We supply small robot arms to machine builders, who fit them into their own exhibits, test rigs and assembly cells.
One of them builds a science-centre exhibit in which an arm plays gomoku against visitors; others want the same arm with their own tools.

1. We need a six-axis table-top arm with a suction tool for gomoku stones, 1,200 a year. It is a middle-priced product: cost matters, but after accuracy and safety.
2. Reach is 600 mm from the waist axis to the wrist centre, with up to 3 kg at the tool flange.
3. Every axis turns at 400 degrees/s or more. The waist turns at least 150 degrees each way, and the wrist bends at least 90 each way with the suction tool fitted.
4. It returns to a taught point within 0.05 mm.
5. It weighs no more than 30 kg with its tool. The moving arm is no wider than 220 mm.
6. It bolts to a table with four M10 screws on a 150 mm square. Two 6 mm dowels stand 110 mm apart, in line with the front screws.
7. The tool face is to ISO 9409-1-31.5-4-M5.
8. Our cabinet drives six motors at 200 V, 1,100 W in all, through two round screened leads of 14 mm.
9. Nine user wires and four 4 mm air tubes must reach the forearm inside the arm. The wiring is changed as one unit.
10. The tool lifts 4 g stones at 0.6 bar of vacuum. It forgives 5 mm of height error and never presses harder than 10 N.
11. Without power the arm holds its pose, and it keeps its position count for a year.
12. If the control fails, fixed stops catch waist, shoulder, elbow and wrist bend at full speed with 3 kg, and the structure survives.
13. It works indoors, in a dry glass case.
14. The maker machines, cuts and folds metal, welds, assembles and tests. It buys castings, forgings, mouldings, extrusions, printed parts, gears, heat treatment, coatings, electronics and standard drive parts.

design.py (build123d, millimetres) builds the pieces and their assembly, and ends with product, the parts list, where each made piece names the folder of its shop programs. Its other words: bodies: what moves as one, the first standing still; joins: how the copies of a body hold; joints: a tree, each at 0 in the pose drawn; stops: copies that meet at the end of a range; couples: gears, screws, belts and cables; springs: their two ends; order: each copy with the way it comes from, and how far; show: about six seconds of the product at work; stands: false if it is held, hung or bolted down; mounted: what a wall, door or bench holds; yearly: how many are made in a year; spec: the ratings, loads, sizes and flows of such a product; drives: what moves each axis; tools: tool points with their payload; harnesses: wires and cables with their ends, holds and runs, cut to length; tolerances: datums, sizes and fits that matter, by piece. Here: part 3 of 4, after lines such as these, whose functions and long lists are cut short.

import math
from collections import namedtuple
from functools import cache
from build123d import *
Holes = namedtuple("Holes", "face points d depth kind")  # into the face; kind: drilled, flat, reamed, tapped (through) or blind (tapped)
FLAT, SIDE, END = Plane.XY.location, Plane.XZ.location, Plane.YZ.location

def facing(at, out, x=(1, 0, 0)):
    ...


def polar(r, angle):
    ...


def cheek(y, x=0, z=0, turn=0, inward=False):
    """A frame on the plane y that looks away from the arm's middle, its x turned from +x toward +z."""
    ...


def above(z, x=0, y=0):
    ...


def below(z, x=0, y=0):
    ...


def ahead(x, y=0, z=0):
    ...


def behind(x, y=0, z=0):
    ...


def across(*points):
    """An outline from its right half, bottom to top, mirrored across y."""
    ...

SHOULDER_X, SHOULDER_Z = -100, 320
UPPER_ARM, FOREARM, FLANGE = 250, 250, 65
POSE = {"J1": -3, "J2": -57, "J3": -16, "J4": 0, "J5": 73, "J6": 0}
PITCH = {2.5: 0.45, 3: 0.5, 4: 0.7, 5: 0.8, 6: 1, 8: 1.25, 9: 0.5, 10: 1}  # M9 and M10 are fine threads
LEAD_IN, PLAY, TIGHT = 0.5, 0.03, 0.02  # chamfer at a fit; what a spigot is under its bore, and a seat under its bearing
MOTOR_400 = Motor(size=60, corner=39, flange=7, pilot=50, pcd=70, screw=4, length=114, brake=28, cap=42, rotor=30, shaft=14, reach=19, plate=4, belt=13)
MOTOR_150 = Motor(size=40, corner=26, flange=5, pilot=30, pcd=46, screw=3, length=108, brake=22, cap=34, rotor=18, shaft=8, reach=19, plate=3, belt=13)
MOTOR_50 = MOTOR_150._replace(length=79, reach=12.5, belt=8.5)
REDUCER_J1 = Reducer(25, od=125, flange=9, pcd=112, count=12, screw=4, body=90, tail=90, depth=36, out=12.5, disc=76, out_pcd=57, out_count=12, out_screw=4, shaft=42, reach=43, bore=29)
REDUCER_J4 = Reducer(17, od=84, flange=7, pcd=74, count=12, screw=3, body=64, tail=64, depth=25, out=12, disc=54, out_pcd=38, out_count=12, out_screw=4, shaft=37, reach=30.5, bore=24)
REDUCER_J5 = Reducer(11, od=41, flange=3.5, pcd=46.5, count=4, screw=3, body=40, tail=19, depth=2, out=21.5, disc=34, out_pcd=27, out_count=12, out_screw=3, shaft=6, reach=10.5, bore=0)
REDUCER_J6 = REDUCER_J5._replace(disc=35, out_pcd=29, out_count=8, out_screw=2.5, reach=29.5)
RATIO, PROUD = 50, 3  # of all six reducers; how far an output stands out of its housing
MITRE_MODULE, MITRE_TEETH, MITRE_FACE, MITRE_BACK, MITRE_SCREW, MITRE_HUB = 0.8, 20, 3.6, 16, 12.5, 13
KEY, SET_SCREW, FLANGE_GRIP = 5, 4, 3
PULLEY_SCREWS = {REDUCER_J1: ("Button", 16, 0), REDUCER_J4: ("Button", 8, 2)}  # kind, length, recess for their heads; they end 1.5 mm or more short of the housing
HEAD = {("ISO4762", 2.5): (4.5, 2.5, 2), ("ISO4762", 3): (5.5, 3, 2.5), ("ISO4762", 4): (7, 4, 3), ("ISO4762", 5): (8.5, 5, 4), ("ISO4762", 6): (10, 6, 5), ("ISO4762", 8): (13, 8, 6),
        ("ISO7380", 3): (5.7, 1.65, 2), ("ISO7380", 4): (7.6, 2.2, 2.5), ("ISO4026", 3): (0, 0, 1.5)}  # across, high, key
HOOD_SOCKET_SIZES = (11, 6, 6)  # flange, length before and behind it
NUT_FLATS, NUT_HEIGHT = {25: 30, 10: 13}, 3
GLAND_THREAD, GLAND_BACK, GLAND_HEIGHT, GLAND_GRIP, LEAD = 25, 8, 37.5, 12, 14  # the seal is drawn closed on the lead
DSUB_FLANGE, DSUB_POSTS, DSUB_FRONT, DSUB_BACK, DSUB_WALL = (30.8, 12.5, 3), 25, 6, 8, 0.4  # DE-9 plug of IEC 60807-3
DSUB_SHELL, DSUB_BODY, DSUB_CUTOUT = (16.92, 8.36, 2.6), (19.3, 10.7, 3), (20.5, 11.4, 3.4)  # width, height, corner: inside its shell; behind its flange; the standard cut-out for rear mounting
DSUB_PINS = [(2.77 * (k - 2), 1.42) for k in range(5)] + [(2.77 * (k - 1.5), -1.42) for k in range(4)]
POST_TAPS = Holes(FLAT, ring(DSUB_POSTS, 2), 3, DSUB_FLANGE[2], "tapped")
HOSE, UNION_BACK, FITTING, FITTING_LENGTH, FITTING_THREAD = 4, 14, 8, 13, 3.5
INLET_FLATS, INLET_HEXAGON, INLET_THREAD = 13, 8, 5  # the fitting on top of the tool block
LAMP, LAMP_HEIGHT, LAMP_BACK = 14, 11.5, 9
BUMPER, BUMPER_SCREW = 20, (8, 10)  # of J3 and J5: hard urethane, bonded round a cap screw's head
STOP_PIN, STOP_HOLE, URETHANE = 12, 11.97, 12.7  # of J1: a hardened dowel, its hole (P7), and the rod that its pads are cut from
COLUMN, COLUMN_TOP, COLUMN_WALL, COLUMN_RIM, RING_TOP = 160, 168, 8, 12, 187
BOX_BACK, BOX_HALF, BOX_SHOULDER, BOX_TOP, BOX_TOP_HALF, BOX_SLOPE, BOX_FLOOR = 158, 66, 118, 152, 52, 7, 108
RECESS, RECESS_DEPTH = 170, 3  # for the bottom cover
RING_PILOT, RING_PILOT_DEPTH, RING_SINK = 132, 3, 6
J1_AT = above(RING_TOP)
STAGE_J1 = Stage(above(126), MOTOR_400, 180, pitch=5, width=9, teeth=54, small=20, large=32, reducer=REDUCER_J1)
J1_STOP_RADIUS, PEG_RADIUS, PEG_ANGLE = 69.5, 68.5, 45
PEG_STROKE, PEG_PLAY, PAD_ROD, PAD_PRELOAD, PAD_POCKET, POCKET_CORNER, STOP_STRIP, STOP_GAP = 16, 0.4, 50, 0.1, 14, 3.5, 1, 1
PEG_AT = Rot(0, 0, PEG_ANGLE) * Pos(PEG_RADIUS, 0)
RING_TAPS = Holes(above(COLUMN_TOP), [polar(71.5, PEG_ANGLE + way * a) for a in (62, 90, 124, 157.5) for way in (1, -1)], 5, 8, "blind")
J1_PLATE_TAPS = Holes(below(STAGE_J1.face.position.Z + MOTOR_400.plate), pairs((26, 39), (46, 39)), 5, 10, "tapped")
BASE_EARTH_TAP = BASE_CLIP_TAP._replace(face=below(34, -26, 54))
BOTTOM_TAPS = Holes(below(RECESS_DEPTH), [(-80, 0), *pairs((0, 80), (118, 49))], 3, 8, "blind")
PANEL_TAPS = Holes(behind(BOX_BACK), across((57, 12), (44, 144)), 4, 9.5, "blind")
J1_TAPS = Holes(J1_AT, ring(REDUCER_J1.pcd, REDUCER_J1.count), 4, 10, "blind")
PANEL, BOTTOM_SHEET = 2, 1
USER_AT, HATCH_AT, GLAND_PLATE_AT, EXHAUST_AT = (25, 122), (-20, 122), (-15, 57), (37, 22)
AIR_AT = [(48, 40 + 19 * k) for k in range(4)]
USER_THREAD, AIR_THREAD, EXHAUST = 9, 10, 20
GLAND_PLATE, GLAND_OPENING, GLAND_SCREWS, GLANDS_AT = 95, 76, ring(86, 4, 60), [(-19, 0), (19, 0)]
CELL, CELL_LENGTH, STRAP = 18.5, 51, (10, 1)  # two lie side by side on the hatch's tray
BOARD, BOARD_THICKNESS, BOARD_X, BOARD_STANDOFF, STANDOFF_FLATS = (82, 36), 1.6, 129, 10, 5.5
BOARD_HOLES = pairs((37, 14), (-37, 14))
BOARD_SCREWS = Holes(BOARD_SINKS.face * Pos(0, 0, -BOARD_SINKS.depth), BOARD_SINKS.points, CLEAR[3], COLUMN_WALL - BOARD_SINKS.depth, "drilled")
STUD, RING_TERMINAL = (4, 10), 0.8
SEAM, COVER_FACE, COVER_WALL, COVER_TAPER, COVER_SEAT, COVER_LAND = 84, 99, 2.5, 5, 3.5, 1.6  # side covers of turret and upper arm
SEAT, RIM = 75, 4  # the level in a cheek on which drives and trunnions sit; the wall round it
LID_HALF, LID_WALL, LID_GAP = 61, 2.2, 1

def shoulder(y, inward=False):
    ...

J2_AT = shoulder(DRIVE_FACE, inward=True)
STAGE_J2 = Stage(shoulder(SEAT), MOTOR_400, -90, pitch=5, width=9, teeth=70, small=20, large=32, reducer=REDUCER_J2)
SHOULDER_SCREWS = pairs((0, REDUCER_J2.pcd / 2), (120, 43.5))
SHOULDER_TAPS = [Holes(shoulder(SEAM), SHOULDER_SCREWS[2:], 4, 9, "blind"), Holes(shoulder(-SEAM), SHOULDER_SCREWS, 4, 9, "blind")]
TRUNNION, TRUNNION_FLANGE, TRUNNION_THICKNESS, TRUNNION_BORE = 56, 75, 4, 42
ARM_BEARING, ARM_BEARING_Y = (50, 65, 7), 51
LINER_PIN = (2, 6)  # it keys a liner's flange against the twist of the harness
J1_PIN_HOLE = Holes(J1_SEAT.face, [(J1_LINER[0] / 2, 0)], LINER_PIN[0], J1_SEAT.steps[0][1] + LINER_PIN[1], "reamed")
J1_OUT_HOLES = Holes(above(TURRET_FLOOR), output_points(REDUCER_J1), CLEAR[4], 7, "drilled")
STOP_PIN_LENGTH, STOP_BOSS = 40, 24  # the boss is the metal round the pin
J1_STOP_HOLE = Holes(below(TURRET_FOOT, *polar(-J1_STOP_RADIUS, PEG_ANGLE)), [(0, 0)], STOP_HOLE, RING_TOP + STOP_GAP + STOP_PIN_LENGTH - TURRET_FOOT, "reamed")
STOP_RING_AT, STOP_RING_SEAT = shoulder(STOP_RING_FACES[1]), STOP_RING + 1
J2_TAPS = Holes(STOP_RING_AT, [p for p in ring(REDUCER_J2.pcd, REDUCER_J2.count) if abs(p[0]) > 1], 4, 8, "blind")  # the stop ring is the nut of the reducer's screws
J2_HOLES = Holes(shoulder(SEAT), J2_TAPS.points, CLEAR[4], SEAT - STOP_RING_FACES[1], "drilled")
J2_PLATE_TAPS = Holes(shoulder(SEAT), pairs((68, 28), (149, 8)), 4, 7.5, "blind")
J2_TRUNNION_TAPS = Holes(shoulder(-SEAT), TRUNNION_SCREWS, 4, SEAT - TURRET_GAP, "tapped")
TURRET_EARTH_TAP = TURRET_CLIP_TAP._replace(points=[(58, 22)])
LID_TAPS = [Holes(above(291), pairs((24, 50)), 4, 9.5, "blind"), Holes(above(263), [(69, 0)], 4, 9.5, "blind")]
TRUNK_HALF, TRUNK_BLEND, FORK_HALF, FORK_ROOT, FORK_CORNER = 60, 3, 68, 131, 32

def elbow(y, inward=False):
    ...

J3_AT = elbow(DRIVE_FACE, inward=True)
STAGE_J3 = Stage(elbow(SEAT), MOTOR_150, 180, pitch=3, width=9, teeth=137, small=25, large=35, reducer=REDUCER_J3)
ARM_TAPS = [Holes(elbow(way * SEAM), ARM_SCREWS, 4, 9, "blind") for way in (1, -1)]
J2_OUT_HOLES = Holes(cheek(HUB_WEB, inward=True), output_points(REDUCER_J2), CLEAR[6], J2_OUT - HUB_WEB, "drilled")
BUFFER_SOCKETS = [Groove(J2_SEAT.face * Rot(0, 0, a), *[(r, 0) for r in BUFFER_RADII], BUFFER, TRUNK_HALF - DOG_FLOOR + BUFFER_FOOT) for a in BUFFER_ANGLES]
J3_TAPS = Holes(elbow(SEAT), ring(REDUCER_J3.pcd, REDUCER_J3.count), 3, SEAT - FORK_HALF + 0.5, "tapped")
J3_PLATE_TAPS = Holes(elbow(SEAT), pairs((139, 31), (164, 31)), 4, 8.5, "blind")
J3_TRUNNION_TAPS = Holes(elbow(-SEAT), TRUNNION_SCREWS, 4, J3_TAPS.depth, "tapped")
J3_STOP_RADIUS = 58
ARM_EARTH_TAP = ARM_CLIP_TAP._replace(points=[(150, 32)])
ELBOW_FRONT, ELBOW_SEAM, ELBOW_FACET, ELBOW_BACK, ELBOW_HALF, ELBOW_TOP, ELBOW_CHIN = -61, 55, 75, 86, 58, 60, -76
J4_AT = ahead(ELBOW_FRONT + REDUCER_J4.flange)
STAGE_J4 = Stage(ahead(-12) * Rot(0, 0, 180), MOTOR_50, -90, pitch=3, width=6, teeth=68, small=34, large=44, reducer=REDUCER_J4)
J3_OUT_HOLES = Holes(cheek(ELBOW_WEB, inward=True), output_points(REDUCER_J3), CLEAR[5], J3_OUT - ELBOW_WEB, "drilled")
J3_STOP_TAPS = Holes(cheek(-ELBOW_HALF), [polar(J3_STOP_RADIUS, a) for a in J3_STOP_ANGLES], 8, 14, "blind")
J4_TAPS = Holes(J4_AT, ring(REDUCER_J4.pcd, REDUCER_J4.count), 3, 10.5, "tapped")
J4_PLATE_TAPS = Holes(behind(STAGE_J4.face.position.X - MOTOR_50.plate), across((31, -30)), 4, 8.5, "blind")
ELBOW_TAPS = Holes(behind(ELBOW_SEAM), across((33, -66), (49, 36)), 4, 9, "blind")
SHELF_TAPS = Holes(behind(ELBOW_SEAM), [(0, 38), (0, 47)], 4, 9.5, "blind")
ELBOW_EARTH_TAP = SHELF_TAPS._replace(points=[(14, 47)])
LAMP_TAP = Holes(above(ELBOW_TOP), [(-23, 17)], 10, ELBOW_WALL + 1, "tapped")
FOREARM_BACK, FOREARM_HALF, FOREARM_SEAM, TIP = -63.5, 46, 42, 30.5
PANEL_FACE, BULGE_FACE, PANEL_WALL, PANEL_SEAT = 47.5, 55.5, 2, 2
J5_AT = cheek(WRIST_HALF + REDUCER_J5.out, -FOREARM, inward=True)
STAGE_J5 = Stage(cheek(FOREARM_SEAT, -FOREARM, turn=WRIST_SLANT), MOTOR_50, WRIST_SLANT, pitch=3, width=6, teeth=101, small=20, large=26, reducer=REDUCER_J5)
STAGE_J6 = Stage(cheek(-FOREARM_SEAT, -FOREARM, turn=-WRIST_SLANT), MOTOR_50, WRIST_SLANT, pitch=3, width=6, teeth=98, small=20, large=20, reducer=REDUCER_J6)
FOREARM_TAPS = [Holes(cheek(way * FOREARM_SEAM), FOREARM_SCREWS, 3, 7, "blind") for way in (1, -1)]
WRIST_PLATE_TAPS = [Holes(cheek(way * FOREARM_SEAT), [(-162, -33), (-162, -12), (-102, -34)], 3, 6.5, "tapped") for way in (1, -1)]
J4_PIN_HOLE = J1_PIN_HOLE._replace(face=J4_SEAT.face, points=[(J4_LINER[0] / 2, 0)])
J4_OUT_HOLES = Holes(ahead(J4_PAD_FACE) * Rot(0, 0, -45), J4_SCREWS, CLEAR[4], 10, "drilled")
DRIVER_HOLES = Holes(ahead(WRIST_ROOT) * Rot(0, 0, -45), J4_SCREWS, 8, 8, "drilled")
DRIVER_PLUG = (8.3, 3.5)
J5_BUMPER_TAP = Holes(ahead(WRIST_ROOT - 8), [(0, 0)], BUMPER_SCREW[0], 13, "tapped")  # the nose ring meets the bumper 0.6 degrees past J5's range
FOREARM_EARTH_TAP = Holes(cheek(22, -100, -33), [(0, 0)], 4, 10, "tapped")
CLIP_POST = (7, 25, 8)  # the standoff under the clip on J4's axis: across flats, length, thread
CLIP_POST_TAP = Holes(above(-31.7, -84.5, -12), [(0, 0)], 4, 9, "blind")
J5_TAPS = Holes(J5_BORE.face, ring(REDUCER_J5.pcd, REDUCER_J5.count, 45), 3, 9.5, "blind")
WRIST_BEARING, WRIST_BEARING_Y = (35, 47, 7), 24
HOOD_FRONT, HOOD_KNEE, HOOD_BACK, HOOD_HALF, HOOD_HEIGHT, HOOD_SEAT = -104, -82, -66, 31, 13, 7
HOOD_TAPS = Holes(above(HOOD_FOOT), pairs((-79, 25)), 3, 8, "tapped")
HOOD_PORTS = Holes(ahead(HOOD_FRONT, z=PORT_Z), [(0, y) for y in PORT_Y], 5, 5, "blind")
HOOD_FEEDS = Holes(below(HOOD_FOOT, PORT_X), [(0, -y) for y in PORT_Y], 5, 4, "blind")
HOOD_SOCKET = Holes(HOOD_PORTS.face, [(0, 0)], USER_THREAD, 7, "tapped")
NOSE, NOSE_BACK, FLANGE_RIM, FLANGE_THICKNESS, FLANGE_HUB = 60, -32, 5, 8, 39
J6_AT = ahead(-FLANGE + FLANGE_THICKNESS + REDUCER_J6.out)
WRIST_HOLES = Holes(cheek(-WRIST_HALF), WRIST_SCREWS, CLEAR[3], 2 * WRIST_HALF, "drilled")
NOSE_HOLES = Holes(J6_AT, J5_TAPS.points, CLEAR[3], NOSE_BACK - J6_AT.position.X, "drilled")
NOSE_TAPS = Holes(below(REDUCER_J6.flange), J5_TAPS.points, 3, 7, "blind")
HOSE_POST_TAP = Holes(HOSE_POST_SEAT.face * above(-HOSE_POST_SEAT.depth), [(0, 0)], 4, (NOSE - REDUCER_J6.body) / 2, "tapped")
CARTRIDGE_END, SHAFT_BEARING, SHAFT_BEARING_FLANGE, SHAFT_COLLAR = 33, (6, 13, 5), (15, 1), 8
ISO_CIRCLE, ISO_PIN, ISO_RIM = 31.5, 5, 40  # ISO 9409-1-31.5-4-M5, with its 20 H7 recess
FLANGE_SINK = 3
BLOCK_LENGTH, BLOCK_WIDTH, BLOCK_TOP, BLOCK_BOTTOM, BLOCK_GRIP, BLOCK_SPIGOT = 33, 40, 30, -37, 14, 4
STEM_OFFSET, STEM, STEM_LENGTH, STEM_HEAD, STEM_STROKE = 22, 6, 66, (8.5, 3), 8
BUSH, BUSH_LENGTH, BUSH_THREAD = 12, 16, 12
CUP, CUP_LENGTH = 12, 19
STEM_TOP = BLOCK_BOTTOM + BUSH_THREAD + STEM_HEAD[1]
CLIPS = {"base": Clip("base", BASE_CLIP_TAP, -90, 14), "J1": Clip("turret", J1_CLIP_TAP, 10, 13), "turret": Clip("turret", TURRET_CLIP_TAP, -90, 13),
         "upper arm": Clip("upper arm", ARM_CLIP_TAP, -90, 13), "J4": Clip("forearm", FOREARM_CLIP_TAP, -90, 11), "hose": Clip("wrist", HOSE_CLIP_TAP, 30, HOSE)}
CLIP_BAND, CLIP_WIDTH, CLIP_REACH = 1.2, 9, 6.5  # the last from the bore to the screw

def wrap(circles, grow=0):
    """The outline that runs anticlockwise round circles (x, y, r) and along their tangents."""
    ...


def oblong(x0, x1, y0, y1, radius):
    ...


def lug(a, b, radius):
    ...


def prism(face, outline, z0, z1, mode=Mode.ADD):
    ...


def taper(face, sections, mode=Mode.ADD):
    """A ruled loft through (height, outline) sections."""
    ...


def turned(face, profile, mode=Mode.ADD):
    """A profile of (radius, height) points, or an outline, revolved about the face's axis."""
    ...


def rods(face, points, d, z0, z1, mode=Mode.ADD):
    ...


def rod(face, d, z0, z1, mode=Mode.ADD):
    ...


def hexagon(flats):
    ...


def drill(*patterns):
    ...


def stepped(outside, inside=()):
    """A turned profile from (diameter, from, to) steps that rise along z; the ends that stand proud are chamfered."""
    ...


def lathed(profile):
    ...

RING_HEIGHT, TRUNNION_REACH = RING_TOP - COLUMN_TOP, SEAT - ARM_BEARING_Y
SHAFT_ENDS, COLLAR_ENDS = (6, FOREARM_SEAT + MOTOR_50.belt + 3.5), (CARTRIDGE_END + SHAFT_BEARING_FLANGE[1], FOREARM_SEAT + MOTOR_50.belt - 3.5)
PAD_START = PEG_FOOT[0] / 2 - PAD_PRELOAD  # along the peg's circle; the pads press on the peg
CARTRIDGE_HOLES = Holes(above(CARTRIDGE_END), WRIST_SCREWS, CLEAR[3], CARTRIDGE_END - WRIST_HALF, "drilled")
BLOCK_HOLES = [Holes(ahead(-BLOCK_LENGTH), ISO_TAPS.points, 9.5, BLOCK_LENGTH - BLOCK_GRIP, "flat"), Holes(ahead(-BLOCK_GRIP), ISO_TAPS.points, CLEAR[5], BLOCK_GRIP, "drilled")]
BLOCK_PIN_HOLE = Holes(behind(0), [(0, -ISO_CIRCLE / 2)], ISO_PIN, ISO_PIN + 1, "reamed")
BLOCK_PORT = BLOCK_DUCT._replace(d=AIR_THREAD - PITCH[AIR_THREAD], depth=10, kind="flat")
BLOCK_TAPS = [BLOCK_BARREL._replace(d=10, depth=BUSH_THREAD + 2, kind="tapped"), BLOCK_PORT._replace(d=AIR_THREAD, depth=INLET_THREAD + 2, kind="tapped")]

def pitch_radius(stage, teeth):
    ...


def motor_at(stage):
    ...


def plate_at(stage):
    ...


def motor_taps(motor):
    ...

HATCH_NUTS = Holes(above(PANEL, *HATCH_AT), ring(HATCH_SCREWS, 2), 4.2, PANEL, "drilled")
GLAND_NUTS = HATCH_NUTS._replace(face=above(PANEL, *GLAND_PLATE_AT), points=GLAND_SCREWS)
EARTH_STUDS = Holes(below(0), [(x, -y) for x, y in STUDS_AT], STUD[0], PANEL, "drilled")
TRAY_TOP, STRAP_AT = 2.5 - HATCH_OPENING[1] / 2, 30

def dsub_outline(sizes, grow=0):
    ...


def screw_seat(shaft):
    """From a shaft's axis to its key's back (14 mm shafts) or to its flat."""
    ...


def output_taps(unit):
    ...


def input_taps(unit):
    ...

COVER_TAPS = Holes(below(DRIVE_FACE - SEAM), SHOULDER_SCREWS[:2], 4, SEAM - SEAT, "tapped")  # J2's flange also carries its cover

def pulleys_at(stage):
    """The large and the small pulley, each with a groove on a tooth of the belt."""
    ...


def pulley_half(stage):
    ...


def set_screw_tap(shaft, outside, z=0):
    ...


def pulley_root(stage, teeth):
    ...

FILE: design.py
def make_mitre_gear():
    """Apex at the origin; involute teeth on the back cone run toward it."""
    slant, pitch = math.sqrt(0.5), MITRE_MODULE * MITRE_TEETH / 2
    cone = pitch / slant
    involute = lambda r: math.tan(a := math.acos(min(1, cone * math.cos(math.radians(20)) / r))) - a
    on_cone = lambda out, k=1: (k * (pitch + out * slant), k * (pitch - out * slant))
    heights = [MITRE_MODULE * h for h in (-1.25, -0.5, 0.2, 1)]
    flank = [(math.degrees((math.pi * MITRE_MODULE / 4 - 0.03) / cone + involute(cone) - involute(cone + h)) / slant, on_cone(h)) for h in heights]
    outline = lambda z: Wire.make_polygon([polar(z * r / at, 360 * k / MITRE_TEETH + way * a) for k in range(MITRE_TEETH) for way in (-1, 1) for a, (r, at) in flank[::-way]])
    toe, root, tip = 1 - MITRE_FACE / cone, -1.6 * MITRE_MODULE, 2 * MITRE_MODULE
    with BuildPart() as gear:
        taper(FLAT, [(z, outline(z)) for z in (pitch / 2, on_cone(root)[1])])
        turned(FLAT, [(0, on_cone(root, toe)[1]), on_cone(root, toe), on_cone(tip, toe), on_cone(tip), on_cone(-cone)], Mode.INTERSECT)
        rod(FLAT, MITRE_HUB, pitch, MITRE_BACK - 0.5)
        rod(FLAT, SHAFT_COLLAR, pitch, MITRE_BACK)
        rod(FLAT, SHAFT_BEARING[0], 0, MITRE_BACK, Mode.SUBTRACT)
        drill(set_screw_tap(SHAFT_BEARING[0], MITRE_HUB / 2, MITRE_SCREW))
    return gear.part


def ball_row(sizes, play=0, mode=Mode.ADD):
    inside, outside, width = sizes
    rod(above(width / 2), inside + (outside - inside) * 0.7 + 2 * play, -width / 4 - play, width / 4 + play, mode)


def make_inner_ring(sizes):
    inside, outside, width = sizes
    with BuildPart() as part:
        rod(FLAT, inside + (outside - inside) * 0.42, 0, width)
        ball_row(sizes)
        rod(FLAT, inside, 0, width, Mode.SUBTRACT)
    return part.part


def make_outer_ring(sizes, flange=None):
    inside, outside, width = sizes
    with BuildPart() as part:
        rod(FLAT, outside, 0, width)
        if flange:
            rod(FLAT, flange[0], 0, flange[1])
        rod(FLAT, inside + (outside - inside) * 0.42 + 0.1, 0, width, Mode.SUBTRACT)
        ball_row(sizes, 0.03, Mode.SUBTRACT)
        for z in (0, width):  # the seals lie below the faces
            rod(above(z), inside + (outside - inside) * 0.65, -0.3, 0.3, Mode.SUBTRACT)
    return part.part


@cache
def make_screw(standard, d, length):
    head, height, key = HEAD[standard, d]
    with BuildPart() as screw:
        rod(FLAT, d, -length, 0)
        chamfer(screw.edges().sort_by(Axis.Z)[0], 0.12 * d)
        if head:
            rod(FLAT, head, 0, height)
            chamfer(screw.edges().sort_by(Axis.Z)[-1], height * (0.6 if standard == "ISO7380" else 0.1))
        prism(above(height), hexagon(key), -0.45 * d, 0, Mode.SUBTRACT)
    return screw.part


def make_stud():
    with BuildPart() as stud:
        rod(FLAT, STUD[0], 0, STUD[1])
        chamfer(stud.edges().sort_by(Axis.Z)[-1], LEAD_IN)
    return stud.part


def make_lock_nut():
    with BuildPart() as nut:
        prism(FLAT, hexagon(7), 0, 3.2)
        lathed(stepped([(6.6, 0, 5)]))
        rod(FLAT, STUD[0], 0, 5, Mode.SUBTRACT)
    return nut.part


def make_dowel_pin(d, length):
    with BuildPart() as pin:
        rod(FLAT, d, 0, length)
        chamfer(pin.edges().filter_by(GeomType.CIRCLE), d / 10)
    return pin.part


def make_clinch_nut():
    with BuildPart() as nut:
        rod(FLAT, 6.3, 0, 1.5)
        rod(FLAT, HATCH_NUTS.d, -0.9, 0)
        rod(FLAT, 3, -0.9, 1.5, Mode.SUBTRACT)
    return nut.part


def make_stop_pad():
    with BuildPart() as pad:
        with BuildSketch(Plane.XZ), Locations((PEG_RADIUS, URETHANE / 2)):
            Circle(URETHANE / 2)
        revolve(axis=Axis.Z, revolution_arc=math.degrees(PAD_ROD / PEG_RADIUS))
    return pad.part


def make_plug(d, length):
    with BuildPart() as plug:
        lathed(stepped([(d, 0, length)]))
    return plug.part


def make_clip_post():
    flats, length, thread = CLIP_POST
    with BuildPart() as post:
        lathed(stepped([(CLIP_POST_TAP.d, -thread, 1)]))
        prism(FLAT, hexagon(flats), 0, length)
        drill(CLIP_POST_TAP._replace(face=above(length)))
    return post.part


def make_standoff():
    with BuildPart() as standoff:
        rod(FLAT, 1.18 * STANDOFF_FLATS, 0, BOARD_STANDOFF)
        chamfer(standoff.edges().filter_by(GeomType.CIRCLE), 0.08 * STANDOFF_FLATS)
        prism(Rot(0, 0, 30), hexagon(STANDOFF_FLATS), 0, BOARD_STANDOFF, Mode.INTERSECT)
        rod(FLAT, 3, 0, BOARD_STANDOFF, Mode.SUBTRACT)
    return standoff.part


def clip_axis(bundle):
    return facing((-CLIP_REACH - bundle / 2, 0, bundle / 2 + CLIP_BAND), (0, 1, 0))


def make_clip(bundle):
    """A P-clip with its screw at the origin; the bundle runs along y."""
    axis = clip_axis(bundle)
    with BuildPart() as clip:
        rod(axis, bundle + 2 * CLIP_BAND, -CLIP_WIDTH / 2, CLIP_WIDTH / 2)
        Box(-axis.position.X, CLIP_WIDTH, 2 * CLIP_BAND, align=(Align.MAX, Align.CENTER, Align.MIN))
        rod(FLAT, CLIP_WIDTH, 0, 2 * CLIP_BAND)
        rod(axis, bundle, -CLIP_WIDTH, CLIP_WIDTH, Mode.SUBTRACT)
        rod(FLAT, 4.4, 0, 2 * CLIP_BAND, Mode.SUBTRACT)
    return clip.part


def make_gland():
    flats, nut = NUT_FLATS[GLAND_THREAD], GLAND_HEIGHT / 3
    with BuildPart() as gland:
        rod(FLAT, flats - 0.5, nut, GLAND_HEIGHT)
        fillet(gland.edges().sort_by(Axis.Z)[-1], 5)
        lathed(stepped([(GLAND_THREAD, -GLAND_BACK, nut), (flats + 5, nut, nut + NUT_HEIGHT)]))
        for z0, z1 in ((0, 2 * NUT_HEIGHT), (nut + NUT_HEIGHT, GLAND_HEIGHT - 7)):
            prism(FLAT, hexagon(flats), z0, z1)
        rod(FLAT, LEAD, 0, GLAND_HEIGHT, Mode.SUBTRACT)
        rod(FLAT, GLAND_THREAD - 7, -GLAND_BACK, GLAND_HEIGHT - GLAND_GRIP, Mode.SUBTRACT)
    return gland.part


def make_user_socket():
    """It lies behind the plate, so the harness leaves the plate without unsoldering."""
    wide, high, thick = DSUB_FLANGE
    with BuildPart() as socket:
        prism(FLAT, oblong(-wide / 2, wide / 2, -high / 2, high / 2, 1), -thick, 0)
        prism(FLAT, dsub_outline(DSUB_BODY), -DSUB_BACK, 0)
        prism(FLAT, dsub_outline(DSUB_SHELL, DSUB_WALL), 0, DSUB_FRONT)
        prism(FLAT, dsub_outline(DSUB_SHELL), 0.5, DSUB_FRONT, Mode.SUBTRACT)
        rods(FLAT, DSUB_PINS, 1, 0, DSUB_FRONT - 1)
        drill(POST_TAPS)
    return socket.part


def make_jack_post():
    with BuildPart() as post:
        prism(FLAT, hexagon(4.8), 0, DSUB_FRONT - PANEL)
        rod(FLAT, POST_TAPS.d, -DSUB_FRONT, 0)
        rod(FLAT, 2.5, 0.5, DSUB_FRONT, Mode.SUBTRACT)
    return post.part


def make_hole_plug():
    r = EXHAUST / 2
    with BuildPart() as plug:
        turned(FLAT, [(0, 0), (r - 1.3, 0), (r - 1.3, -7), (r - 0.5, -7), (r + 0.4, -PANEL - 0.3), (r - 0.05, -PANEL), (r - 0.05, 0), (r + 2, 0), (r + 1, 2), (0, 2)])
    return plug.part


def make_hood_socket():
    flange, front, back = HOOD_SOCKET_SIZES
    with BuildPart() as socket:
        lathed(stepped([(USER_THREAD, -back, 0), (flange, 0, 2), (USER_THREAD - 1, 2, front)]))
        rod(FLAT, USER_THREAD - 3, front / 3, front, Mode.SUBTRACT)
    return socket.part


def make_panel_nut(thread):
    with BuildPart() as nut:
        prism(FLAT, hexagon(NUT_FLATS[thread]), 0, NUT_HEIGHT)
        rod(FLAT, thread, 0, NUT_HEIGHT, Mode.SUBTRACT)
    return nut.part


def make_bulkhead_union():
    with BuildPart() as union:
        lathed(stepped([(AIR_THREAD, -UNION_BACK, UNION_BACK)]))
        prism(FLAT, hexagon(NUT_FLATS[AIR_THREAD]), 0, NUT_HEIGHT)
        rod(FLAT, 2.5, -UNION_BACK, UNION_BACK, Mode.SUBTRACT)
        for way in (1, -1):
            rod(FLAT, HOSE, way, way * UNION_BACK, Mode.SUBTRACT)
    return union.part


def make_air_fitting():
    with BuildPart() as fitting:
        lathed(stepped([(5, -FITTING_THREAD, 0), (FITTING, 0, FITTING_LENGTH - 2), (FITTING - 1.5, FITTING_LENGTH - 2, FITTING_LENGTH)]))
        prism(FLAT, hexagon(2.5), -FITTING_THREAD, 2, Mode.SUBTRACT)
        rod(FLAT, HOSE, 2, FITTING_LENGTH, Mode.SUBTRACT)
    return fitting.part


def make_inlet_fitting():
    with BuildPart() as fitting:
        lathed(stepped([(AIR_THREAD, -INLET_THREAD, FITTING_LENGTH - 2), (FITTING, FITTING_LENGTH - 2, FITTING_LENGTH)]))
        prism(FLAT, hexagon(INLET_FLATS), 0, INLET_HEXAGON)
        rod(FLAT, 3, -INLET_THREAD, 2, Mode.SUBTRACT)
        rod(FLAT, HOSE, 2, FITTING_LENGTH, Mode.SUBTRACT)
    return fitting.part


def make_cup_fitting():
    with BuildPart() as fitting:
        lathed(stepped([(4, -4.5, 10)]))
        prism(FLAT, hexagon(7), 0, 5)
        rod(FLAT, 2, -5, 10, Mode.SUBTRACT)
    return fitting.part


def make_suction_cup():
    folds = [(3, 5), (3, 10), (CUP / 2 - 0.5, 12), (CUP / 2 - 0.5, 13), (4, 15), (CUP / 2, CUP_LENGTH)]
    with BuildPart() as cup:
        turned(FLAT, folds + [(r - 1, z) for r, z in folds[::-1]])
    return cup.part


def make_lamp_body():
    with BuildPart() as lamp:
        lathed(stepped([(LAMP_TAP.d, -LAMP_BACK, 0), (LAMP, 0, 5)]))
        rod(FLAT, LAMP - 3, 2, 5, Mode.SUBTRACT)
    return lamp.part


def make_lamp_lens():
    with BuildPart() as lens:
        rod(FLAT, LAMP - 3, 2, LAMP_HEIGHT)
        fillet(lens.edges().sort_by(Axis.Z)[-1], 4)
    return lens.part


def make_battery():
    with BuildPart() as battery:
        prism(FLAT, lug((-CELL / 2, CELL / 2), (CELL / 2, CELL / 2), CELL / 2), -CELL_LENGTH, 0)
        chamfer(battery.edges().filter_by(Plane.XY), LEAD_IN)
    return battery.part


def make_strap():
    width, thick = STRAP
    inside = across((CELL - 0.1, 0.1 - PANEL, 0.1), (CELL / 2, CELL / 2, CELL / 2))
    with BuildPart() as strap:
        prism(FLAT, wrap(inside, thick), -width / 2, width / 2)
        prism(FLAT, wrap(inside), -width, width, Mode.SUBTRACT)
    return strap.part


# ---------------------------------------------------------------- where each copy stands

LINK = {"base": Location()}
LINK["turret"] = LINK["base"] * Rot(0, 0, POSE["J1"])
LINK["upper arm"] = LINK["turret"] * Pos(SHOULDER_X, 0, SHOULDER_Z) * Rot(0, POSE["J2"], 0)
LINK["elbow"] = LINK["upper arm"] * Pos(0, 0, UPPER_ARM) * Rot(0, POSE["J3"], 0)
LINK["forearm"] = LINK["elbow"] * Rot(POSE["J4"], 0, 0)
LINK["wrist"] = LINK["forearm"] * Pos(-FOREARM, 0, 0) * Rot(0, POSE["J5"], 0)
LINK["hand"] = LINK["stem"] = LINK["wrist"] * Rot(POSE["J6"], 0, 0)
TOOL = Pos(-FLANGE, 0, 0)

# Rated and peak: the lesser of what the motor gives through belt and reducer at 70%, and the reducer's limits for mean and repeated peak torque
Drive = namedtuple("Drive", "on moves stage at bolted motor rated peak speed")
DRIVES = {"J1": Drive("base", "turret", STAGE_J1, J1_AT, J1_OUT_HOLES.face, "400 W", 55, 98, 450),
          "J2": Drive("turret", "upper arm", STAGE_J2, J2_AT, J2_OUT_HOLES.face, "400 W", 55, 98, 450),
          "J3": Drive("upper arm", "elbow", STAGE_J3, J3_AT, J3_OUT_HOLES.face, "150 W", 23, 34, 514),
          "J4": Drive("elbow", "forearm", STAGE_J4, J4_AT, J4_OUT_HOLES.face, "50 W", 7, 21, 553),
          "J5": Drive("forearm", "wrist", STAGE_J5, J5_AT, WRIST_HOLES.face, "50 W", 5.5, 8.3, 553),
          "J6": Drive("wrist", "hand", STAGE_J6, J6_AT, J6_AT, "50 W", 5.3, 8.3, 720)}
PIECES, PLACES, BODIES = {}, {}, {"base": []}


def place(name, body, *spots, link=None):
    """Adds copies of a piece to a body, at places in its link's frame; gives their names."""
    first = len(PLACES.setdefault(name, [])) + 1
    PLACES[name] += [LINK[link or body] * spot for spot in spots]
    added = [f"{name}-{first + k}" for k in range(len(spots))]
    BODIES.setdefault(body, []).extend(added)
    return added


def at(copy):
    name, _, number = copy.rpartition("-")
    return PLACES[name][int(number) - 1]


def every(*names):
    return [f"{name}-{k + 1}" for name in names for k in range(len(PLACES[name]))]


def point(frame, *xyz):
    return [round(v, 4) for v in (frame * Pos(*xyz or (0, 0, 0))).position]


def way_of(frame, *xyz):
    return [round(v, 6) for v in (frame * Pos(*xyz or (0, 0, 1))).position - frame.position]


def over(holes, height=0):
    return [holes.face * Pos(x, y, height) for x, y in holes.points]


def female(holes, pitch=None):
    return [{"male": False, "d": holes.d, "pitch": pitch or PITCH[holes.d], "from": point(spot), "to": point(spot, 0, 0, -holes.depth)} for spot in over(holes)]


def male(d, length, pitch=None, start=0):
    return [{"male": True, "d": d, "pitch": pitch or PITCH[d], "from": [0, 0, start], "to": [0, 0, start - length]}]


def made(name, material, finish, body, *spots, link=None, **more):
    PIECES[name] = {"folder": name.lower().replace(" ", "_"), "material": material, "finish": finish, **more}
    return place(name, body, *spots or [FLAT], link=link)


def bought(name, what, material, finish, grams, body, *spots, link=None, **more):
    PIECES[name] = {"bought": what, "material": material, "finish": finish, "grams": grams, **more}
    return place(name, body, *spots, link=link)


SCREW_SIZES = {}


def screws(kind, length, body, holes, grip, link=None):
    """Screws in tapped holes, their heads so far above the holes' face."""
    standard = {"Cap": "ISO4762", "Cover": "ISO4762", "Earth": "ISO4762", "Button": "ISO7380", "Set": "ISO4026"}[kind]
    name = f"{kind} screw M{holes.d}x{length}" + {"Cap": ", thread lock", "Set": ", thread lock", "Earth": ""}.get(kind, ", locking patch")  # liquid lock would crack the covers
    PIECES[name] = {"bought": f"{standard} M{holes.d}x{length}", "finish": "zinc steel" if kind in ("Cover", "Earth") else "blackened steel"}
    SCREW_SIZES[name] = standard, holes.d, length
    return place(name, body, *over(holes, grip), link=link)


def moved(frame, holes):
    return holes._replace(face=frame * holes.face)


def set_screw(body, hub, shaft, link, z=0):
    return screws("Set", SET_SCREW, body, moved(hub, set_screw_tap(shaft, screw_seat(shaft), z)), SET_SCREW, link)


def turned_like(frame, other):
    """The frame, turned about its own axis until its x lies along the other's."""
    return facing(frame.position, Plane(frame).z_dir, Plane(other).x_dir)


WHITE, WHITE_ABS = "#e4e6e6 paint", "#e4e6e6 plastic"
made("Base", "aluminium A356", WHITE, "base")
made("Top ring", "steel C45", WHITE, "base", J1_AT)
made("Turret", "aluminium A356", WHITE, "turret")
made("Upper arm", "aluminium A356", WHITE, "upper arm")
made("Elbow housing", "aluminium A356", WHITE, "elbow")
made("Forearm", "aluminium A356", WHITE, "forearm")
made("Wrist housing", "aluminium 6061-T6", "aluminium", "wrist")
made("Nose ring", "aluminium 6061-T6", "aluminium", "wrist", J6_AT)
made("Cartridge", "aluminium 6061-T6", "aluminium", "wrist", SIDE)
made("Tool flange", "stainless steel 303", "stainless steel", "hand", J6_AT * Pos(0, 0, REDUCER_J6.out))
made("Trunnion", "aluminium 6061-T6", "aluminium", "turret", shoulder(-SEAT))
place("Trunnion", "upper arm", elbow(-SEAT))
made("J1 liner", "acetal (POM)", "white plastic", "turret", J1_AT * Pos(0, 0, REDUCER_J1.out))
made("J4 liner", "acetal (POM)", "white plastic", "forearm", J4_AT * Pos(0, 0, REDUCER_J4.out) * Rot(0, 0, 90))
made("Port hood", "aluminium 6061-T6", "aluminium", "forearm")
made("Shoulder cover", "ABS V0", WHITE_ABS, "turret", shoulder(SEAM), shoulder(-SEAM))
made("Arm cover", "ABS V0", WHITE_ABS, "upper arm", elbow(SEAM), elbow(-SEAM))
made("Forearm cover", "ABS V0", WHITE_ABS, "forearm", cheek(FOREARM_SEAM), cheek(-FOREARM_SEAM))
made("Elbow cover", "ABS V0", WHITE_ABS, "elbow", behind(ELBOW_SEAM))
made("Turret lid", "ABS V0", WHITE_ABS, "turret")
PANEL_AT = behind(BOX_BACK)
HATCH_PLACE, GLAND_PLACE = PANEL_AT * HATCH_NUTS.face, PANEL_AT * GLAND_NUTS.face
BOARD_PLACE = above(RECESS_DEPTH + COLUMN_WALL + BOARD_STANDOFF, BOARD_X) * Rot(0, 0, -90)
made("Connector plate", "steel DC01", "zinc steel", "base", PANEL_AT)
made("Battery hatch", "steel DC01", "zinc steel", "base", HATCH_PLACE)
made("Bottom cover", "steel DC01", "zinc steel", "base", BOTTOM_TAPS.face)
made("Encoder board", "FR4", "green", "base", BOARD_PLACE)
STEM_AT = TOOL * Pos(-STEM_OFFSET, 0, STEM_TOP)
made("Tool block", "aluminium 6061-T6", "#d4d4c8 anodised aluminium", "hand", TOOL, threads=[thread for taps in BLOCK_TAPS for thread in female(taps)])
made("Guide bush", "brass C360", "black", "hand", TOOL * Pos(-STEM_OFFSET, 0, BLOCK_BOTTOM), threads=male(10, BUSH_THREAD - 2, start=BUSH_THREAD))
made("Stem", "stainless steel 420", "stainless steel", "stem", STEM_AT)
made("Stem spring", "stainless steel 304", "stainless steel", "hand", STEM_AT)
made("Gland plate", "steel DC01", "zinc steel", "base", GLAND_PLACE)
made("Harness shelf", "steel DC01", "zinc steel", "elbow", SHELF_TAPS.face)
made("Stop ring", "steel C45", "blackened steel", "turret", STOP_RING_AT)
made("Stop peg", "alloy steel 42CrMo4", "blackened steel", "base", above(COLUMN_TOP + STOP_STRIP) * PEG_AT)
made("Stop strip", "spring steel", "bright steel", "base", above(COLUMN_TOP) * PEG_AT)
made("Stop buffer", "acetal (POM)", "white plastic", "upper arm", *[socket.face * Pos(*socket.end, -socket.depth) for socket in BUFFER_SOCKETS])

# Motor, belt stage and reducer of each axis
MOTORS = {"400 W": ("1.27 N m", "1.3 N m", (330, 480, 290, 330, 50)), "150 W": ("0.48 N m", "0.6 N m", (160, 290, 110, 150, 30)), "50 W": ("0.16 N m", "0.32 N m", (100, 120, 65, 150, 30))}
REDUCER_ORDERS = {"J4": f"bore {REDUCER_J4.bore}, lip seal on the output only, gap seals and shielded bearings on the input, 0.06 N m to start", "J6": "sealed, long shaft with a ground shoulder"}
REDUCER_GRAMS = {"J1": (1750, 280, 330), "J2": (1100, 400, 270), "J3": (430, 190, 95), "J4": (590, 130, 100), "J5": (100, 58, 22), "J6": (100, 58, 26)}
CROSS_SHAFT_AT = turned_like(Pos(-FOREARM, 0, 0) * SIDE, pulleys_at(STAGE_J6)[0])
GEAR_TURN = Plane(LINK["wrist"].inverse() * LINK["forearm"] * CROSS_SHAFT_AT).x_dir
NOSE_GEAR_AT = ahead(0) * Rot(0, 0, 90 + 180 / MITRE_TEETH - math.degrees(math.atan2(GEAR_TURN.Z, GEAR_TURN.X)))
UNIT = {}


def add_drive(axis, drive):
    stage, motor, unit, parts = drive.stage, drive.stage.motor, drive.stage.reducer, UNIT.setdefault(axis, {})
    frame = "forearm" if axis == "J6" else drive.on
    rotor, driven, (large, small) = f"{axis} rotor", "cross shaft" if axis == "J6" else f"{axis} input", pulleys_at(stage)
    torque, brake, grams = MOTORS[drive.motor]
    what = f"AC servo motor {drive.motor}, 200 V, {torque}, 3000 rpm, 6000 at most, short shaft, with 24 V brake {brake} and absolute encoder"
    parts["motor"] = [*bought(f"Motor housing {drive.motor}", what, "aluminium", "#303236 paint", grams[0], frame, motor_at(stage)),
                      *bought(f"Motor stator {drive.motor}", what, "electrical steel", "copper", grams[1], frame, motor_at(stage)),
                      *bought(f"Motor rotor {drive.motor}", what, "steel", "bright steel", grams[2], rotor, turned_like(motor_at(stage), small), link=frame),
                      *bought(f"Motor brake {brake}", what, "steel", "grey steel", grams[3], frame, motor_at(stage)),
                      *bought(f"Absolute encoder {drive.motor}", what, "PBT", "#8a1f1a plastic", grams[4], frame, motor_at(stage))]
    parts["plate"] = made(f"{'Wrist' if frame == 'forearm' else axis} motor plate", "mild steel S235", "zinc steel", frame, plate_at(stage))
    parts["motor screws"] = screws("Cap", 4 * motor.screw - 4, frame, moved(motor_at(stage), motor_taps(motor)), motor.flange)

    pulley = f"timing pulley HTD {stage.pitch}M, %d teeth, {stage.width} mm belt, bore %d"
    grams = lambda teeth, hole: round(0.0027 * math.tau * pulley_half(stage) * (pitch_radius(stage, teeth) ** 2 - hole ** 2 / 4))
    tap = lambda teeth, shaft: female(set_screw_tap(shaft, pulley_root(stage, teeth))._replace(depth=pulley_root(stage, teeth) - screw_seat(shaft) - 0.5))
    parts["small"] = bought(f"Motor pulley {stage.pitch}M {stage.small}T", pulley % (stage.small, motor.shaft) + ", flanged", "aluminium", "aluminium", grams(stage.small, motor.shaft),
                            rotor, small, link=frame, threads=tap(stage.small, motor.shaft))
    parts["small screw"] = set_screw(rotor, small, motor.shaft, frame)
    parts["large"] = bought(f"{axis} pulley", pulley % (stage.large, unit.bore or unit.shaft), "aluminium", "aluminium", grams(stage.large, unit.bore or unit.shaft),
                            driven, large, link=frame, threads=[] if unit.bore else tap(stage.large, unit.shaft))
    parts["belt"] = bought(f"{axis} belt", f"timing belt HTD {stage.pitch}M, {stage.width} wide, endless, {stage.teeth * stage.pitch} long, {stage.teeth} teeth", "rubber", "black rubber",
                           round(stage.teeth * stage.pitch ** 2 * stage.width / 1370, 1), frame, stage.face * Pos(0, 0, motor.belt), flexible=True)

    what = f"strain wave reducer, {'hollow' if unit.bore else 'input shaft'} unit {unit.size}, {RATIO} to 1, with crossed roller bearing, flange to order, " + REDUCER_ORDERS.get(axis, "sealed")
    shaft, grams = turned_like(drive.at, NOSE_GEAR_AT if axis == "J6" else large), REDUCER_GRAMS[axis]
    parts["reducer"] = [*bought(f"{axis} reducer housing", what, "alloy steel", "blackened steel", grams[0], drive.on, drive.at, threads=female(COVER_TAPS) if axis == "J2" else []),
                        *bought(f"{axis} reducer output", what, "bearing steel", "bright steel", grams[1], drive.moves,
                                turned_like(LINK[drive.moves].inverse() * LINK[drive.on] * drive.at, drive.bolted), threads=female(output_taps(unit))),
                        *bought(f"{axis} wave generator", what, "alloy steel", "bright steel", grams[2], f"{axis} input", shaft, link=drive.on, threads=female(input_taps(unit)) if unit.bore else [])]
    if unit.bore:
        kind, length, recess = PULLEY_SCREWS[unit]
        parts["large screws"] = screws(kind, length, driven, moved(shaft, input_taps(unit)), 2 * pulley_half(stage) - 0.5 - recess, frame)
    else:
        parts["large screws"] = set_screw(driven, large, unit.shaft, frame)


for name, drive in DRIVES.items():
    add_drive(name, drive)

made("Cross shaft", "stainless steel 303", "stainless steel", "cross shaft", CROSS_SHAFT_AT, link="forearm")
bought("Shaft spacer", f"precision spacer {SHAFT_BEARING[0]} x {SHAFT_COLLAR} x {COLLAR_ENDS[1] - COLLAR_ENDS[0]:g}", "steel", "bright steel", 0.5, "cross shaft", CROSS_SHAFT_AT * above(COLLAR_ENDS[0]), link="forearm")
bought("Mitre gear", f"mitre gear, module {MITRE_MODULE}, {MITRE_TEETH} teeth, bore 6, hardened", "steel", "grey steel", 9, "cross shaft", CROSS_SHAFT_AT, link="forearm",
       threads=female(set_screw_tap(SHAFT_BEARING[0] + 1, MITRE_HUB / 2, MITRE_SCREW)))
place("Mitre gear", "J6 input", NOSE_GEAR_AT, link="wrist")  # the pair runs in grease, shut in by the two reducers and the cartridge


def bearing(name, what, grams, outer, inner, link, *spots):
    bought(f"{name} outer ring", what, "bearing steel", "ground steel", grams[0], outer, *spots, link=link)
    bought(f"{name} inner ring", what, "bearing steel", "ground steel", grams[1], inner, *spots, link=link)


for outer, inner in (("upper arm", "turret"), ("elbow", "upper arm")):
    bearing("Arm bearing", "thin section bearing 6810-2RS, 50 x 65 x 7, radial, 6.1 kN", (30, 21), outer, inner, outer, cheek(-ARM_BEARING_Y))
bearing("Wrist bearing", "thin section bearing 6807-2RS, 35 x 47 x 7, radial, 4 kN", (17, 12), "forearm", "wrist", "wrist", cheek(-WRIST_BEARING_Y))

bearing("Shaft bearing", "flanged ball bearing F686-2RS, 6 x 13 x 5", (2, 1), "wrist", "cross shaft", "wrist", cheek(-MITRE_BACK), cheek(-COLLAR_ENDS[0], inward=True))

STOP_SCREW = f"stop screw M{BUMPER_SCREW[0]} x {BUMPER_SCREW[1]}, 12.9, hexagon socket, with a bonded urethane buffer {BUMPER} across, 75 Shore D"
for link, spot in (("upper arm", cheek(-FORK_HALF, 0, UPPER_ARM - J3_STOP_RADIUS, inward=True)), ("forearm", J5_BUMPER_TAP.face)):
    bought("Stop screw", STOP_SCREW, "alloy steel", "blackened steel", 11, link, spot, threads=male(*BUMPER_SCREW))
    bought("Stop bumper", STOP_SCREW, "urethane rubber", "#3a3a3a plastic", 2, link, spot)
bought("J1 stop pin", f"hardened dowel pin {STOP_PIN} m6 x {STOP_PIN_LENGTH}, steel, ISO 8734", "bearing steel", "ground steel", 35, "turret", *over(J1_STOP_HOLE, -J1_STOP_HOLE.depth))
bought("Stop pad", f"urethane rubber rod {URETHANE}, 75 Shore D, cut {PAD_ROD} long", "urethane rubber", "black plastic", 7.5, "base",  # they are bent into the ring warm
       *[above(COLUMN_TOP + STOP_STRIP) * Rot(0, 0, PEG_ANGLE + math.degrees(start / PEG_RADIUS)) for start in (PAD_START, -PAD_START - PAD_ROD)])
bought("Driver plug", f"silicone blanking plug for a hole of {DRIVER_HOLES.d}", "silicone", "white rubber", 0.2, "forearm", *over(DRIVER_HOLES, -DRIVER_PLUG[1] - 0.5))

EARTH_TAPS = {"base": BASE_EARTH_TAP, "turret": TURRET_EARTH_TAP, "upper arm": ARM_EARTH_TAP, "elbow": ELBOW_EARTH_TAP, "forearm": FOREARM_EARTH_TAP}
CLIPPED = {name: bought(f"Cable clip {clip.bore} mm", f"rubber-lined steel P-clip {clip.bore} mm, DIN 3016, {CLIP_WIDTH} wide, M4", "steel", "zinc steel", 4, clip.link, over(clip.taps)[0] * Rot(0, 0, clip.turn))[0]
           for name, clip in CLIPS.items()}
bought("Clip post", f"hexagon standoff M4 x {CLIP_POST[1]}, male-female, {CLIP_POST[0]} across flats, steel", "steel", "zinc steel", 8, "forearm", CLIP_POST_TAP.face,
       threads=male(CLIP_POST_TAP.d, CLIP_POST[2]) + female(CLIP_POST_TAP._replace(face=above(CLIP_POST[1]))))
place("Clip post", "wrist", J6_AT * HOSE_POST_TAP.face)
bought("Lithium cell", "primary lithium pack, two ER18505 in parallel with diodes, 3.6 V, 8 Ah, with lead", "steel", "#5b3f98 plastic", 62, "base", HATCH_PLACE * Pos(0, TRAY_TOP, -PANEL))
bought("Cell strap", f"hook-and-loop strap, {STRAP[0]} wide", "nylon webbing", "black plastic", 1, "base", HATCH_PLACE * Pos(0, TRAY_TOP, -STRAP_AT), flexible=True)

for name, what, thread, pitch, back, grams, spots in (
        ("Cable gland", "brass EMC cable gland M25 x 1.5, cable 10 to 17 mm, IP68", GLAND_THREAD, 1.5, GLAND_BACK, 75, [GLAND_PLACE * Pos(*p) * Rot(0, 0, 90) for p in GLANDS_AT]),
        ("Air union", "push-in bulkhead union, 4 mm tube, M10, 10 bar", AIR_THREAD, 1, UNION_BACK, 12, [PANEL_AT * Pos(*p) for p in AIR_AT])):
    bought(name, what, "brass", "nickel", grams, "base", *[spot * above(PANEL) for spot in spots], threads=male(thread, back, pitch))
    bought(f"{name} nut", f"panel nut M{thread} x {pitch}", "brass", "nickel", round(thread ** 2 / 100, 1), "base", *[spot * below(0) for spot in spots],
           threads=female(Holes(below(0), [(0, 0)], thread, NUT_HEIGHT, "tapped"), pitch))
bought("User socket", "D-sub panel plug, 9 contacts, 3 A, solder cups, with M3 inserts", "steel", "nickel", 7, "base", PANEL_AT * Pos(*USER_AT), threads=female(POST_TAPS))
bought("Jack post", "D-sub jack post, M3 x 6", "brass", "nickel", 1, "base", *over(moved(at("User socket-1"), POST_TAPS), PANEL), threads=male(POST_TAPS.d, DSUB_FRONT))
bought("Exhaust plug", f"snap-in blanking cap for a hole of {EXHAUST} in sheet of {PANEL}", "PA6", "black plastic", 1.5, "base", PANEL_AT * above(PANEL, *EXHAUST_AT))
bought("Hood socket", "push-pull panel socket, 9 contacts, 2 A, M9", "brass", "nickel", 5, "forearm", *over(HOOD_SOCKET), threads=male(USER_THREAD, HOOD_SOCKET_SIZES[2]))
bought("Air fitting", "miniature push-in fitting M5, 4 mm tube, straight, hexagon socket, 10 bar", "brass", "nickel", 3, "forearm", *over(HOOD_PORTS), *over(HOOD_FEEDS), threads=male(5, FITTING_THREAD))
bought("Inlet fitting", "push-in fitting M10 x 1 with sealing ring, 4 mm tube, straight, vacuum to 10 bar", "brass", "black", 11, "hand", TOOL * BLOCK_PORT.face, threads=male(AIR_THREAD, INLET_THREAD))
CUP_AT, SUCTION_CUP = STEM_AT * below(-STEM_LENGTH), "bellows suction cup 12 mm, 1.5 folds, nitrile, M4 male, 3.8 N"
bought("Cup fitting", SUCTION_CUP, "brass", "nickel", 2, "stem", CUP_AT, threads=male(4, 4.5))
bought("Suction cup", SUCTION_CUP, "rubber NBR", "black rubber", 0.5, "stem", CUP_AT)
PILOT_LAMP = "panel indicator lamp M10, LED, 24 V DC, amber"
bought("Lamp body", PILOT_LAMP, "brass", "black", 6, "elbow", *over(LAMP_TAP), threads=male(LAMP_TAP.d, LAMP_BACK))
bought("Lamp lens", PILOT_LAMP, "PC", "#ff8a2a plastic", 1, "elbow", *over(LAMP_TAP))
BOARD_TAPS = Holes(BOARD_PLACE, BOARD_HOLES, 3, BOARD_STANDOFF, "tapped")
bought("Standoff", f"hexagon standoff M3 x {BOARD_STANDOFF}, female-female, 5.5 across flats, brass", "brass", "nickel", 1.7, "base", *over(BOARD_TAPS, -BOARD_STANDOFF),
       threads=female(Holes(below(0), [(0, 0)], 3, BOARD_STANDOFF, "tapped")))
PIECES["Dowel pin"] = {"bought": f"ISO2338 {ISO_PIN}x{2 * ISO_PIN}"}
PIECES["Stud"], PIECES["Lock nut"] = {"bought": "STUD M%dx%d" % STUD}, {"bought": f"ISO10511 M{STUD[0]}"}
place("Stud", "base", *over(moved(GLAND_PLACE, EARTH_STUDS), -PANEL))
PIECES["Liner pin"], PIECES["Clinch nut"] = {"bought": "ISO2338 %dx%d" % LINER_PIN}, {"bought": "CLINCH M3"}
for link, hole in (("turret", J1_PIN_HOLE), ("forearm", J4_PIN_HOLE)):
    place("Liner pin", link, *over(hole, -hole.depth))
place("Clinch nut", "base", *[spot * below(0) for nuts in (HATCH_NUTS, GLAND_NUTS) for spot in over(moved(PANEL_AT, nuts), -PANEL)])
place("Dowel pin", "hand", *over(moved(TOOL, BLOCK_PIN_HOLE), -ISO_PIN))

FAST = {  # the screws of each joint between two pieces
    "ring": screws("Cap", 20, "base", RING_TAPS, RING_HEIGHT - RING_SINK),
    "J1 flange": screws("Cap", 12, "base", J1_TAPS, FLANGE_GRIP),
    "J1 output": screws("Cap", 12, "turret", J1_OUT_HOLES._replace(d=4), 0),
    "J1 plate": screws("Cap", 12, "base", J1_PLATE_TAPS, MOTOR_400.plate),
    "J2 flange": screws("Cap", 20, "turret", J2_TAPS, J2_HOLES.depth + FLANGE_GRIP),
    "J2 output": screws("Cap", 16, "upper arm", J2_OUT_HOLES._replace(d=6), 0),
    "J2 plate": screws("Cap", 10, "turret", J2_PLATE_TAPS, MOTOR_400.plate),
    "J2 trunnion": screws("Cap", 10, "turret", J2_TRUNNION_TAPS, TRUNNION_THICKNESS),
    "J3 flange": screws("Cap", 10, "upper arm", J3_TAPS, FLANGE_GRIP),
    "J3 output": screws("Cap", 16, "elbow", J3_OUT_HOLES._replace(d=5), 0),
    "J3 plate": screws("Cap", 10, "upper arm", J3_PLATE_TAPS, MOTOR_150.plate),
    "J3 trunnion": screws("Cap", 10, "upper arm", J3_TRUNNION_TAPS, TRUNNION_THICKNESS),
    "J3 stop": screws("Cap", 12, "elbow", J3_STOP_TAPS, 0),
    "J4 flange": screws("Cap", 10, "elbow", J4_TAPS, FLANGE_GRIP),
    "J4 output": screws("Cap", 16, "forearm", J4_OUT_HOLES._replace(d=4), 0),
    "J4 plate": screws("Cap", 10, "elbow", J4_PLATE_TAPS, MOTOR_50.plate),
    "J5 flange": screws("Cap", 12, "forearm", J5_TAPS, REDUCER_J5.flange),
    "J5 output": screws("Cap", 50, "wrist", moved(SIDE, CARTRIDGE_HOLES._replace(d=3)), 0),
    "J5 plate": screws("Button", 8, "forearm", WRIST_PLATE_TAPS[0], MOTOR_50.plate),
    "J6 plate": screws("Button", 8, "forearm", WRIST_PLATE_TAPS[1], MOTOR_50.plate),
    "J6 flange": screws("Button", 12, "wrist", moved(J6_AT, NOSE_TAPS), REDUCER_J6.flange + NOSE_HOLES.depth),
    "J6 output": screws("Cap", 10, "hand", moved(J6_AT, output_taps(REDUCER_J6)), FLANGE_THICKNESS - FLANGE_SINK),
    "cross gear": set_screw("cross shaft", CROSS_SHAFT_AT, SHAFT_BEARING[0], "forearm", MITRE_SCREW),
    "nose gear": set_screw("J6 input", NOSE_GEAR_AT, SHAFT_BEARING[0], "wrist", MITRE_SCREW),
    "tool": screws("Cap", 20, "hand", moved(TOOL, BLOCK_HOLES[1]._replace(d=5)), 0),
    "Port hood-1": screws("Cap", 12, "forearm", HOOD_TAPS, HOOD_SEAT),
    "Harness shelf-1": screws("Button", 10, "elbow", SHELF_TAPS, PANEL),
    "Elbow cover-1": screws("Cover", 10, "elbow", ELBOW_TAPS, COVER_SEAT),
    "Turret lid-1": [copy for taps in LID_TAPS for copy in screws("Cover", 10, "turret", taps, LID_WALL)],
    "Connector plate-1": screws("Cover", 10, "base", PANEL_TAPS, PANEL),
    "Bottom cover-1": screws("Button", 8, "base", BOTTOM_TAPS, BOTTOM_SHEET),
    "Battery hatch-1": screws("Cover", 6, "base", moved(PANEL_AT, HATCH_NUTS._replace(d=3)), PANEL),
    "Gland plate-1": screws("Cover", 6, "base", moved(PANEL_AT, GLAND_NUTS._replace(d=3)), PANEL),
    "Encoder board-1": screws("Earth", 6, "base", BOARD_TAPS, BOARD_THICKNESS),
    "standoffs": screws("Earth", 8, "base", BOARD_SCREWS._replace(d=3), 0),
    "earth": place("Lock nut", "base", over(moved(GLAND_PLACE, EARTH_STUDS), RING_TERMINAL)[0]),
    **{f"{link} earth": screws("Earth", 8, link, taps, RING_TERMINAL) for link, taps in EARTH_TAPS.items()},  # each on a toothed ring terminal
    **{f"Shoulder cover-{k + 1}": screws("Cover", 10, "turret", taps._replace(points=SHOULDER_SCREWS), COVER_SEAT) for k, taps in enumerate(SHOULDER_TAPS)},
    **{f"Arm cover-{k + 1}": screws("Cover", 10, "upper arm", taps, COVER_SEAT) for k, taps in enumerate(ARM_TAPS)},
    **{f"Forearm cover-{k + 1}": screws("Cover", 8, "forearm", taps, PANEL_SEAT) for k, taps in enumerate(FOREARM_TAPS)},
    **{CLIPPED[name]: screws("Button", 10, clip.link, clip.taps, 2 * CLIP_BAND) for name, clip in CLIPS.items()},
}


# ---------------------------------------------------------------- order of assembly

def put(copies, way=(0, 0, 1), travel=150, frame=None, path=None):
    """A step; way and path are in the given link's frame, or else in that of the first copy."""
    copies = [copies] if isinstance(copies, str) else copies
    frame = LINK[frame] if frame else at(copies[0])
    return {"put": copies, "path": [way_of(frame, *move) for move in path]} if path else {"put": copies, "from": way_of(frame, *way), "travel": travel}


def group(name, first, *steps):
    return {"group": name, "steps": [{"put": [first] if isinstance(first, str) else first}, *steps]}


def screwed(copy, way=(0, 0, 1)):
    return [put(copy, way), put(FAST[copy])]


def rings(name, number):
    return [f"{name} outer ring-{number}", f"{name} inner ring-{number}"]


DOWN = (0, 0, -1)


def motor_unit(axis):
    parts = UNIT[axis]
    return group(f"{axis} motor", parts["motor"], put(parts["plate"]), put(parts["motor screws"]), put(parts["small"]), put(parts["small screw"]))


def reducer_unit(axis):
    parts = UNIT[axis]
    return group(f"{axis} reducer", parts["reducer"], put(parts["large"], DOWN if DRIVES[axis].stage.reducer.bore else (0, 0, 1)), put(parts["large screws"]))


def belt_drive(axis, way, link):
    # The endless belt is slipped over the unflanged pulley while the plate is slack
    return [motor_unit(axis), put(f"@{axis} motor", way, 220, link), {"put": UNIT[axis]["belt"], "in_place": "wound"}, put(FAST[f"{axis} plate"])]


def forked_joint(axis, link, number):
    return [reducer_unit(axis), put(f"@{axis} reducer", (0, 1, 0), frame=link), put(FAST[f"{axis} flange"]), put(FAST[f"{axis} output"], travel=200),
            put(f"Trunnion-{number}"), put(FAST[f"{axis} trunnion"]), *belt_drive(axis, (0, 1, 0), link)]


# The arm's harness is threaded as the links go on, through the empty liners and trunnions, and its clips are then closed round it; here it is laid after them
ORDER = [
    {"put": ["Base-1"]}, group("ring", "Top ring-1", put("Stop peg-1", DOWN), put(every("Stop pad"), DOWN), put("Stop strip-1", DOWN)), put("@ring", frame="base"), put(FAST["ring"]),
    reducer_unit("J1"), put("@J1 reducer", frame="base"), put(FAST["J1 flange"]), *belt_drive("J1", DOWN, "base"),
    group("turret", "Turret-1", put("Liner pin-1"), put("J1 liner-1", DOWN), put("J1 stop pin-1")),
    put("@turret", frame="base"), put(FAST["J1 output"], travel=220),
    group("upper arm", "Upper arm-1", put(rings("Arm bearing", 1)), put(every("Stop buffer")), put(["Stop screw-1", "Stop bumper-1"], frame="upper arm", path=[(0, 30, 0), (100, 0, 0)])),
    put(["@upper arm", "Stop ring-1"], frame="upper arm", path=[(0, -1.7, 0), (0, 0, 200)]), *forked_joint("J2", "turret", 1),  # the ring lies in the hub until its screws draw it up
    group("elbow", "Elbow housing-1", put(rings("Arm bearing", 2)), put(FAST["J3 stop"]), put(every("Lamp body", "Lamp lens"))),
    put("@elbow", frame="upper arm", travel=200), *forked_joint("J3", "upper arm", 2),
    reducer_unit("J4"), put("@J4 reducer", (-1, 0, 0), frame="elbow"), put(FAST["J4 flange"]), *belt_drive("J4", (1, 0, 0), "elbow"),
    group("forearm", "Forearm-1", put("Liner pin-2"), put("J4 liner-1", DOWN), put(rings("Wrist bearing", 1))),
    put("@forearm", (-1, 0, 0), frame="elbow"), put(FAST["J4 output"], travel=250), put(every("Driver plug")), put(["Stop screw-2", "Stop bumper-2"]),
    group("nose", UNIT["J6"]["reducer"], put("Mitre gear-2", DOWN), put(FAST["nose gear"])),
    group("wrist", "Wrist housing-1", put("@nose", (-1, 0, 0), frame="wrist"), put("Nose ring-1"), put(FAST["J6 flange"]), put("Tool flange-1"), put(FAST["J6 output"])),
    put("@wrist", (-1, 0, 0), frame="wrist"),
    reducer_unit("J5"), put("@J5 reducer", (0, 1, 0), frame="forearm"), put(FAST["J5 flange"]),
    group("cross shaft", "Cross shaft-1", put("Mitre gear-1", DOWN), put(FAST["cross gear"])),
    group("cartridge", "Cartridge-1", put(rings("Shaft bearing", 1), DOWN), put(rings("Shaft bearing", 2), DOWN), put("@cross shaft", (0, 1, 0), frame="forearm"), put("Shaft spacer-1"),
          put(UNIT["J6"]["large"]), put(UNIT["J6"]["large screws"])),
    put("@cartridge", (0, -1, 0), frame="forearm"), put(FAST["J5 output"]),
    *belt_drive("J5", (0, 1, 0), "forearm"), *belt_drive("J6", (0, -1, 0), "forearm"),
    *map(put, every("Clip post")), *[step for name, copy in CLIPPED.items() for step in screwed(copy, (1, 0, 0) if name == "J4" else (0, 0, 1))],
    group("hood", "Port hood-1", put("Hood socket-1"), put(every("Air fitting")[:4]), put(every("Air fitting")[4:8])),
    put("@hood", frame="forearm"), put(FAST["Port hood-1"]),
    *screwed("Harness shelf-1"), *[put(FAST[f"{link} earth"]) for link in EARTH_TAPS],
    group("board", "Encoder board-1", put(every("Standoff"), DOWN), put(FAST["Encoder board-1"])), put("@board", (1, 0, 0), frame="base"), put(FAST["standoffs"]),
    group("panel", "Connector plate-1", put(every("Clinch nut")), put("User socket-1", DOWN), put(every("Jack post")), put(every("Air union")), put(every("Air union nut")), put("Exhaust plug-1")),
    put("@panel", (1, 0, 0), frame="base"), put(FAST["Connector plate-1"]),
    group("glands", "Gland plate-1", put(every("Stud"), DOWN), *[put(f"{name}-{k}") for k in (1, 2) for name in ("Cable gland", "Cable gland nut")], put(FAST["earth"])),
    put("@glands", (1, 0, 0), frame="base"), put(FAST["Gland plate-1"]),
    group("hatch", "Battery hatch-1", put("Lithium cell-1", DOWN), {"put": ["Cell strap-1"], "in_place": "wound"}),
    put("@hatch", frame="base", path=[(12, 0, 0), (0, 0, 1.5), (100, 0, 0)]), put(FAST["Battery hatch-1"]), *screwed("Turret lid-1", (0.707, 0, 0.707)),
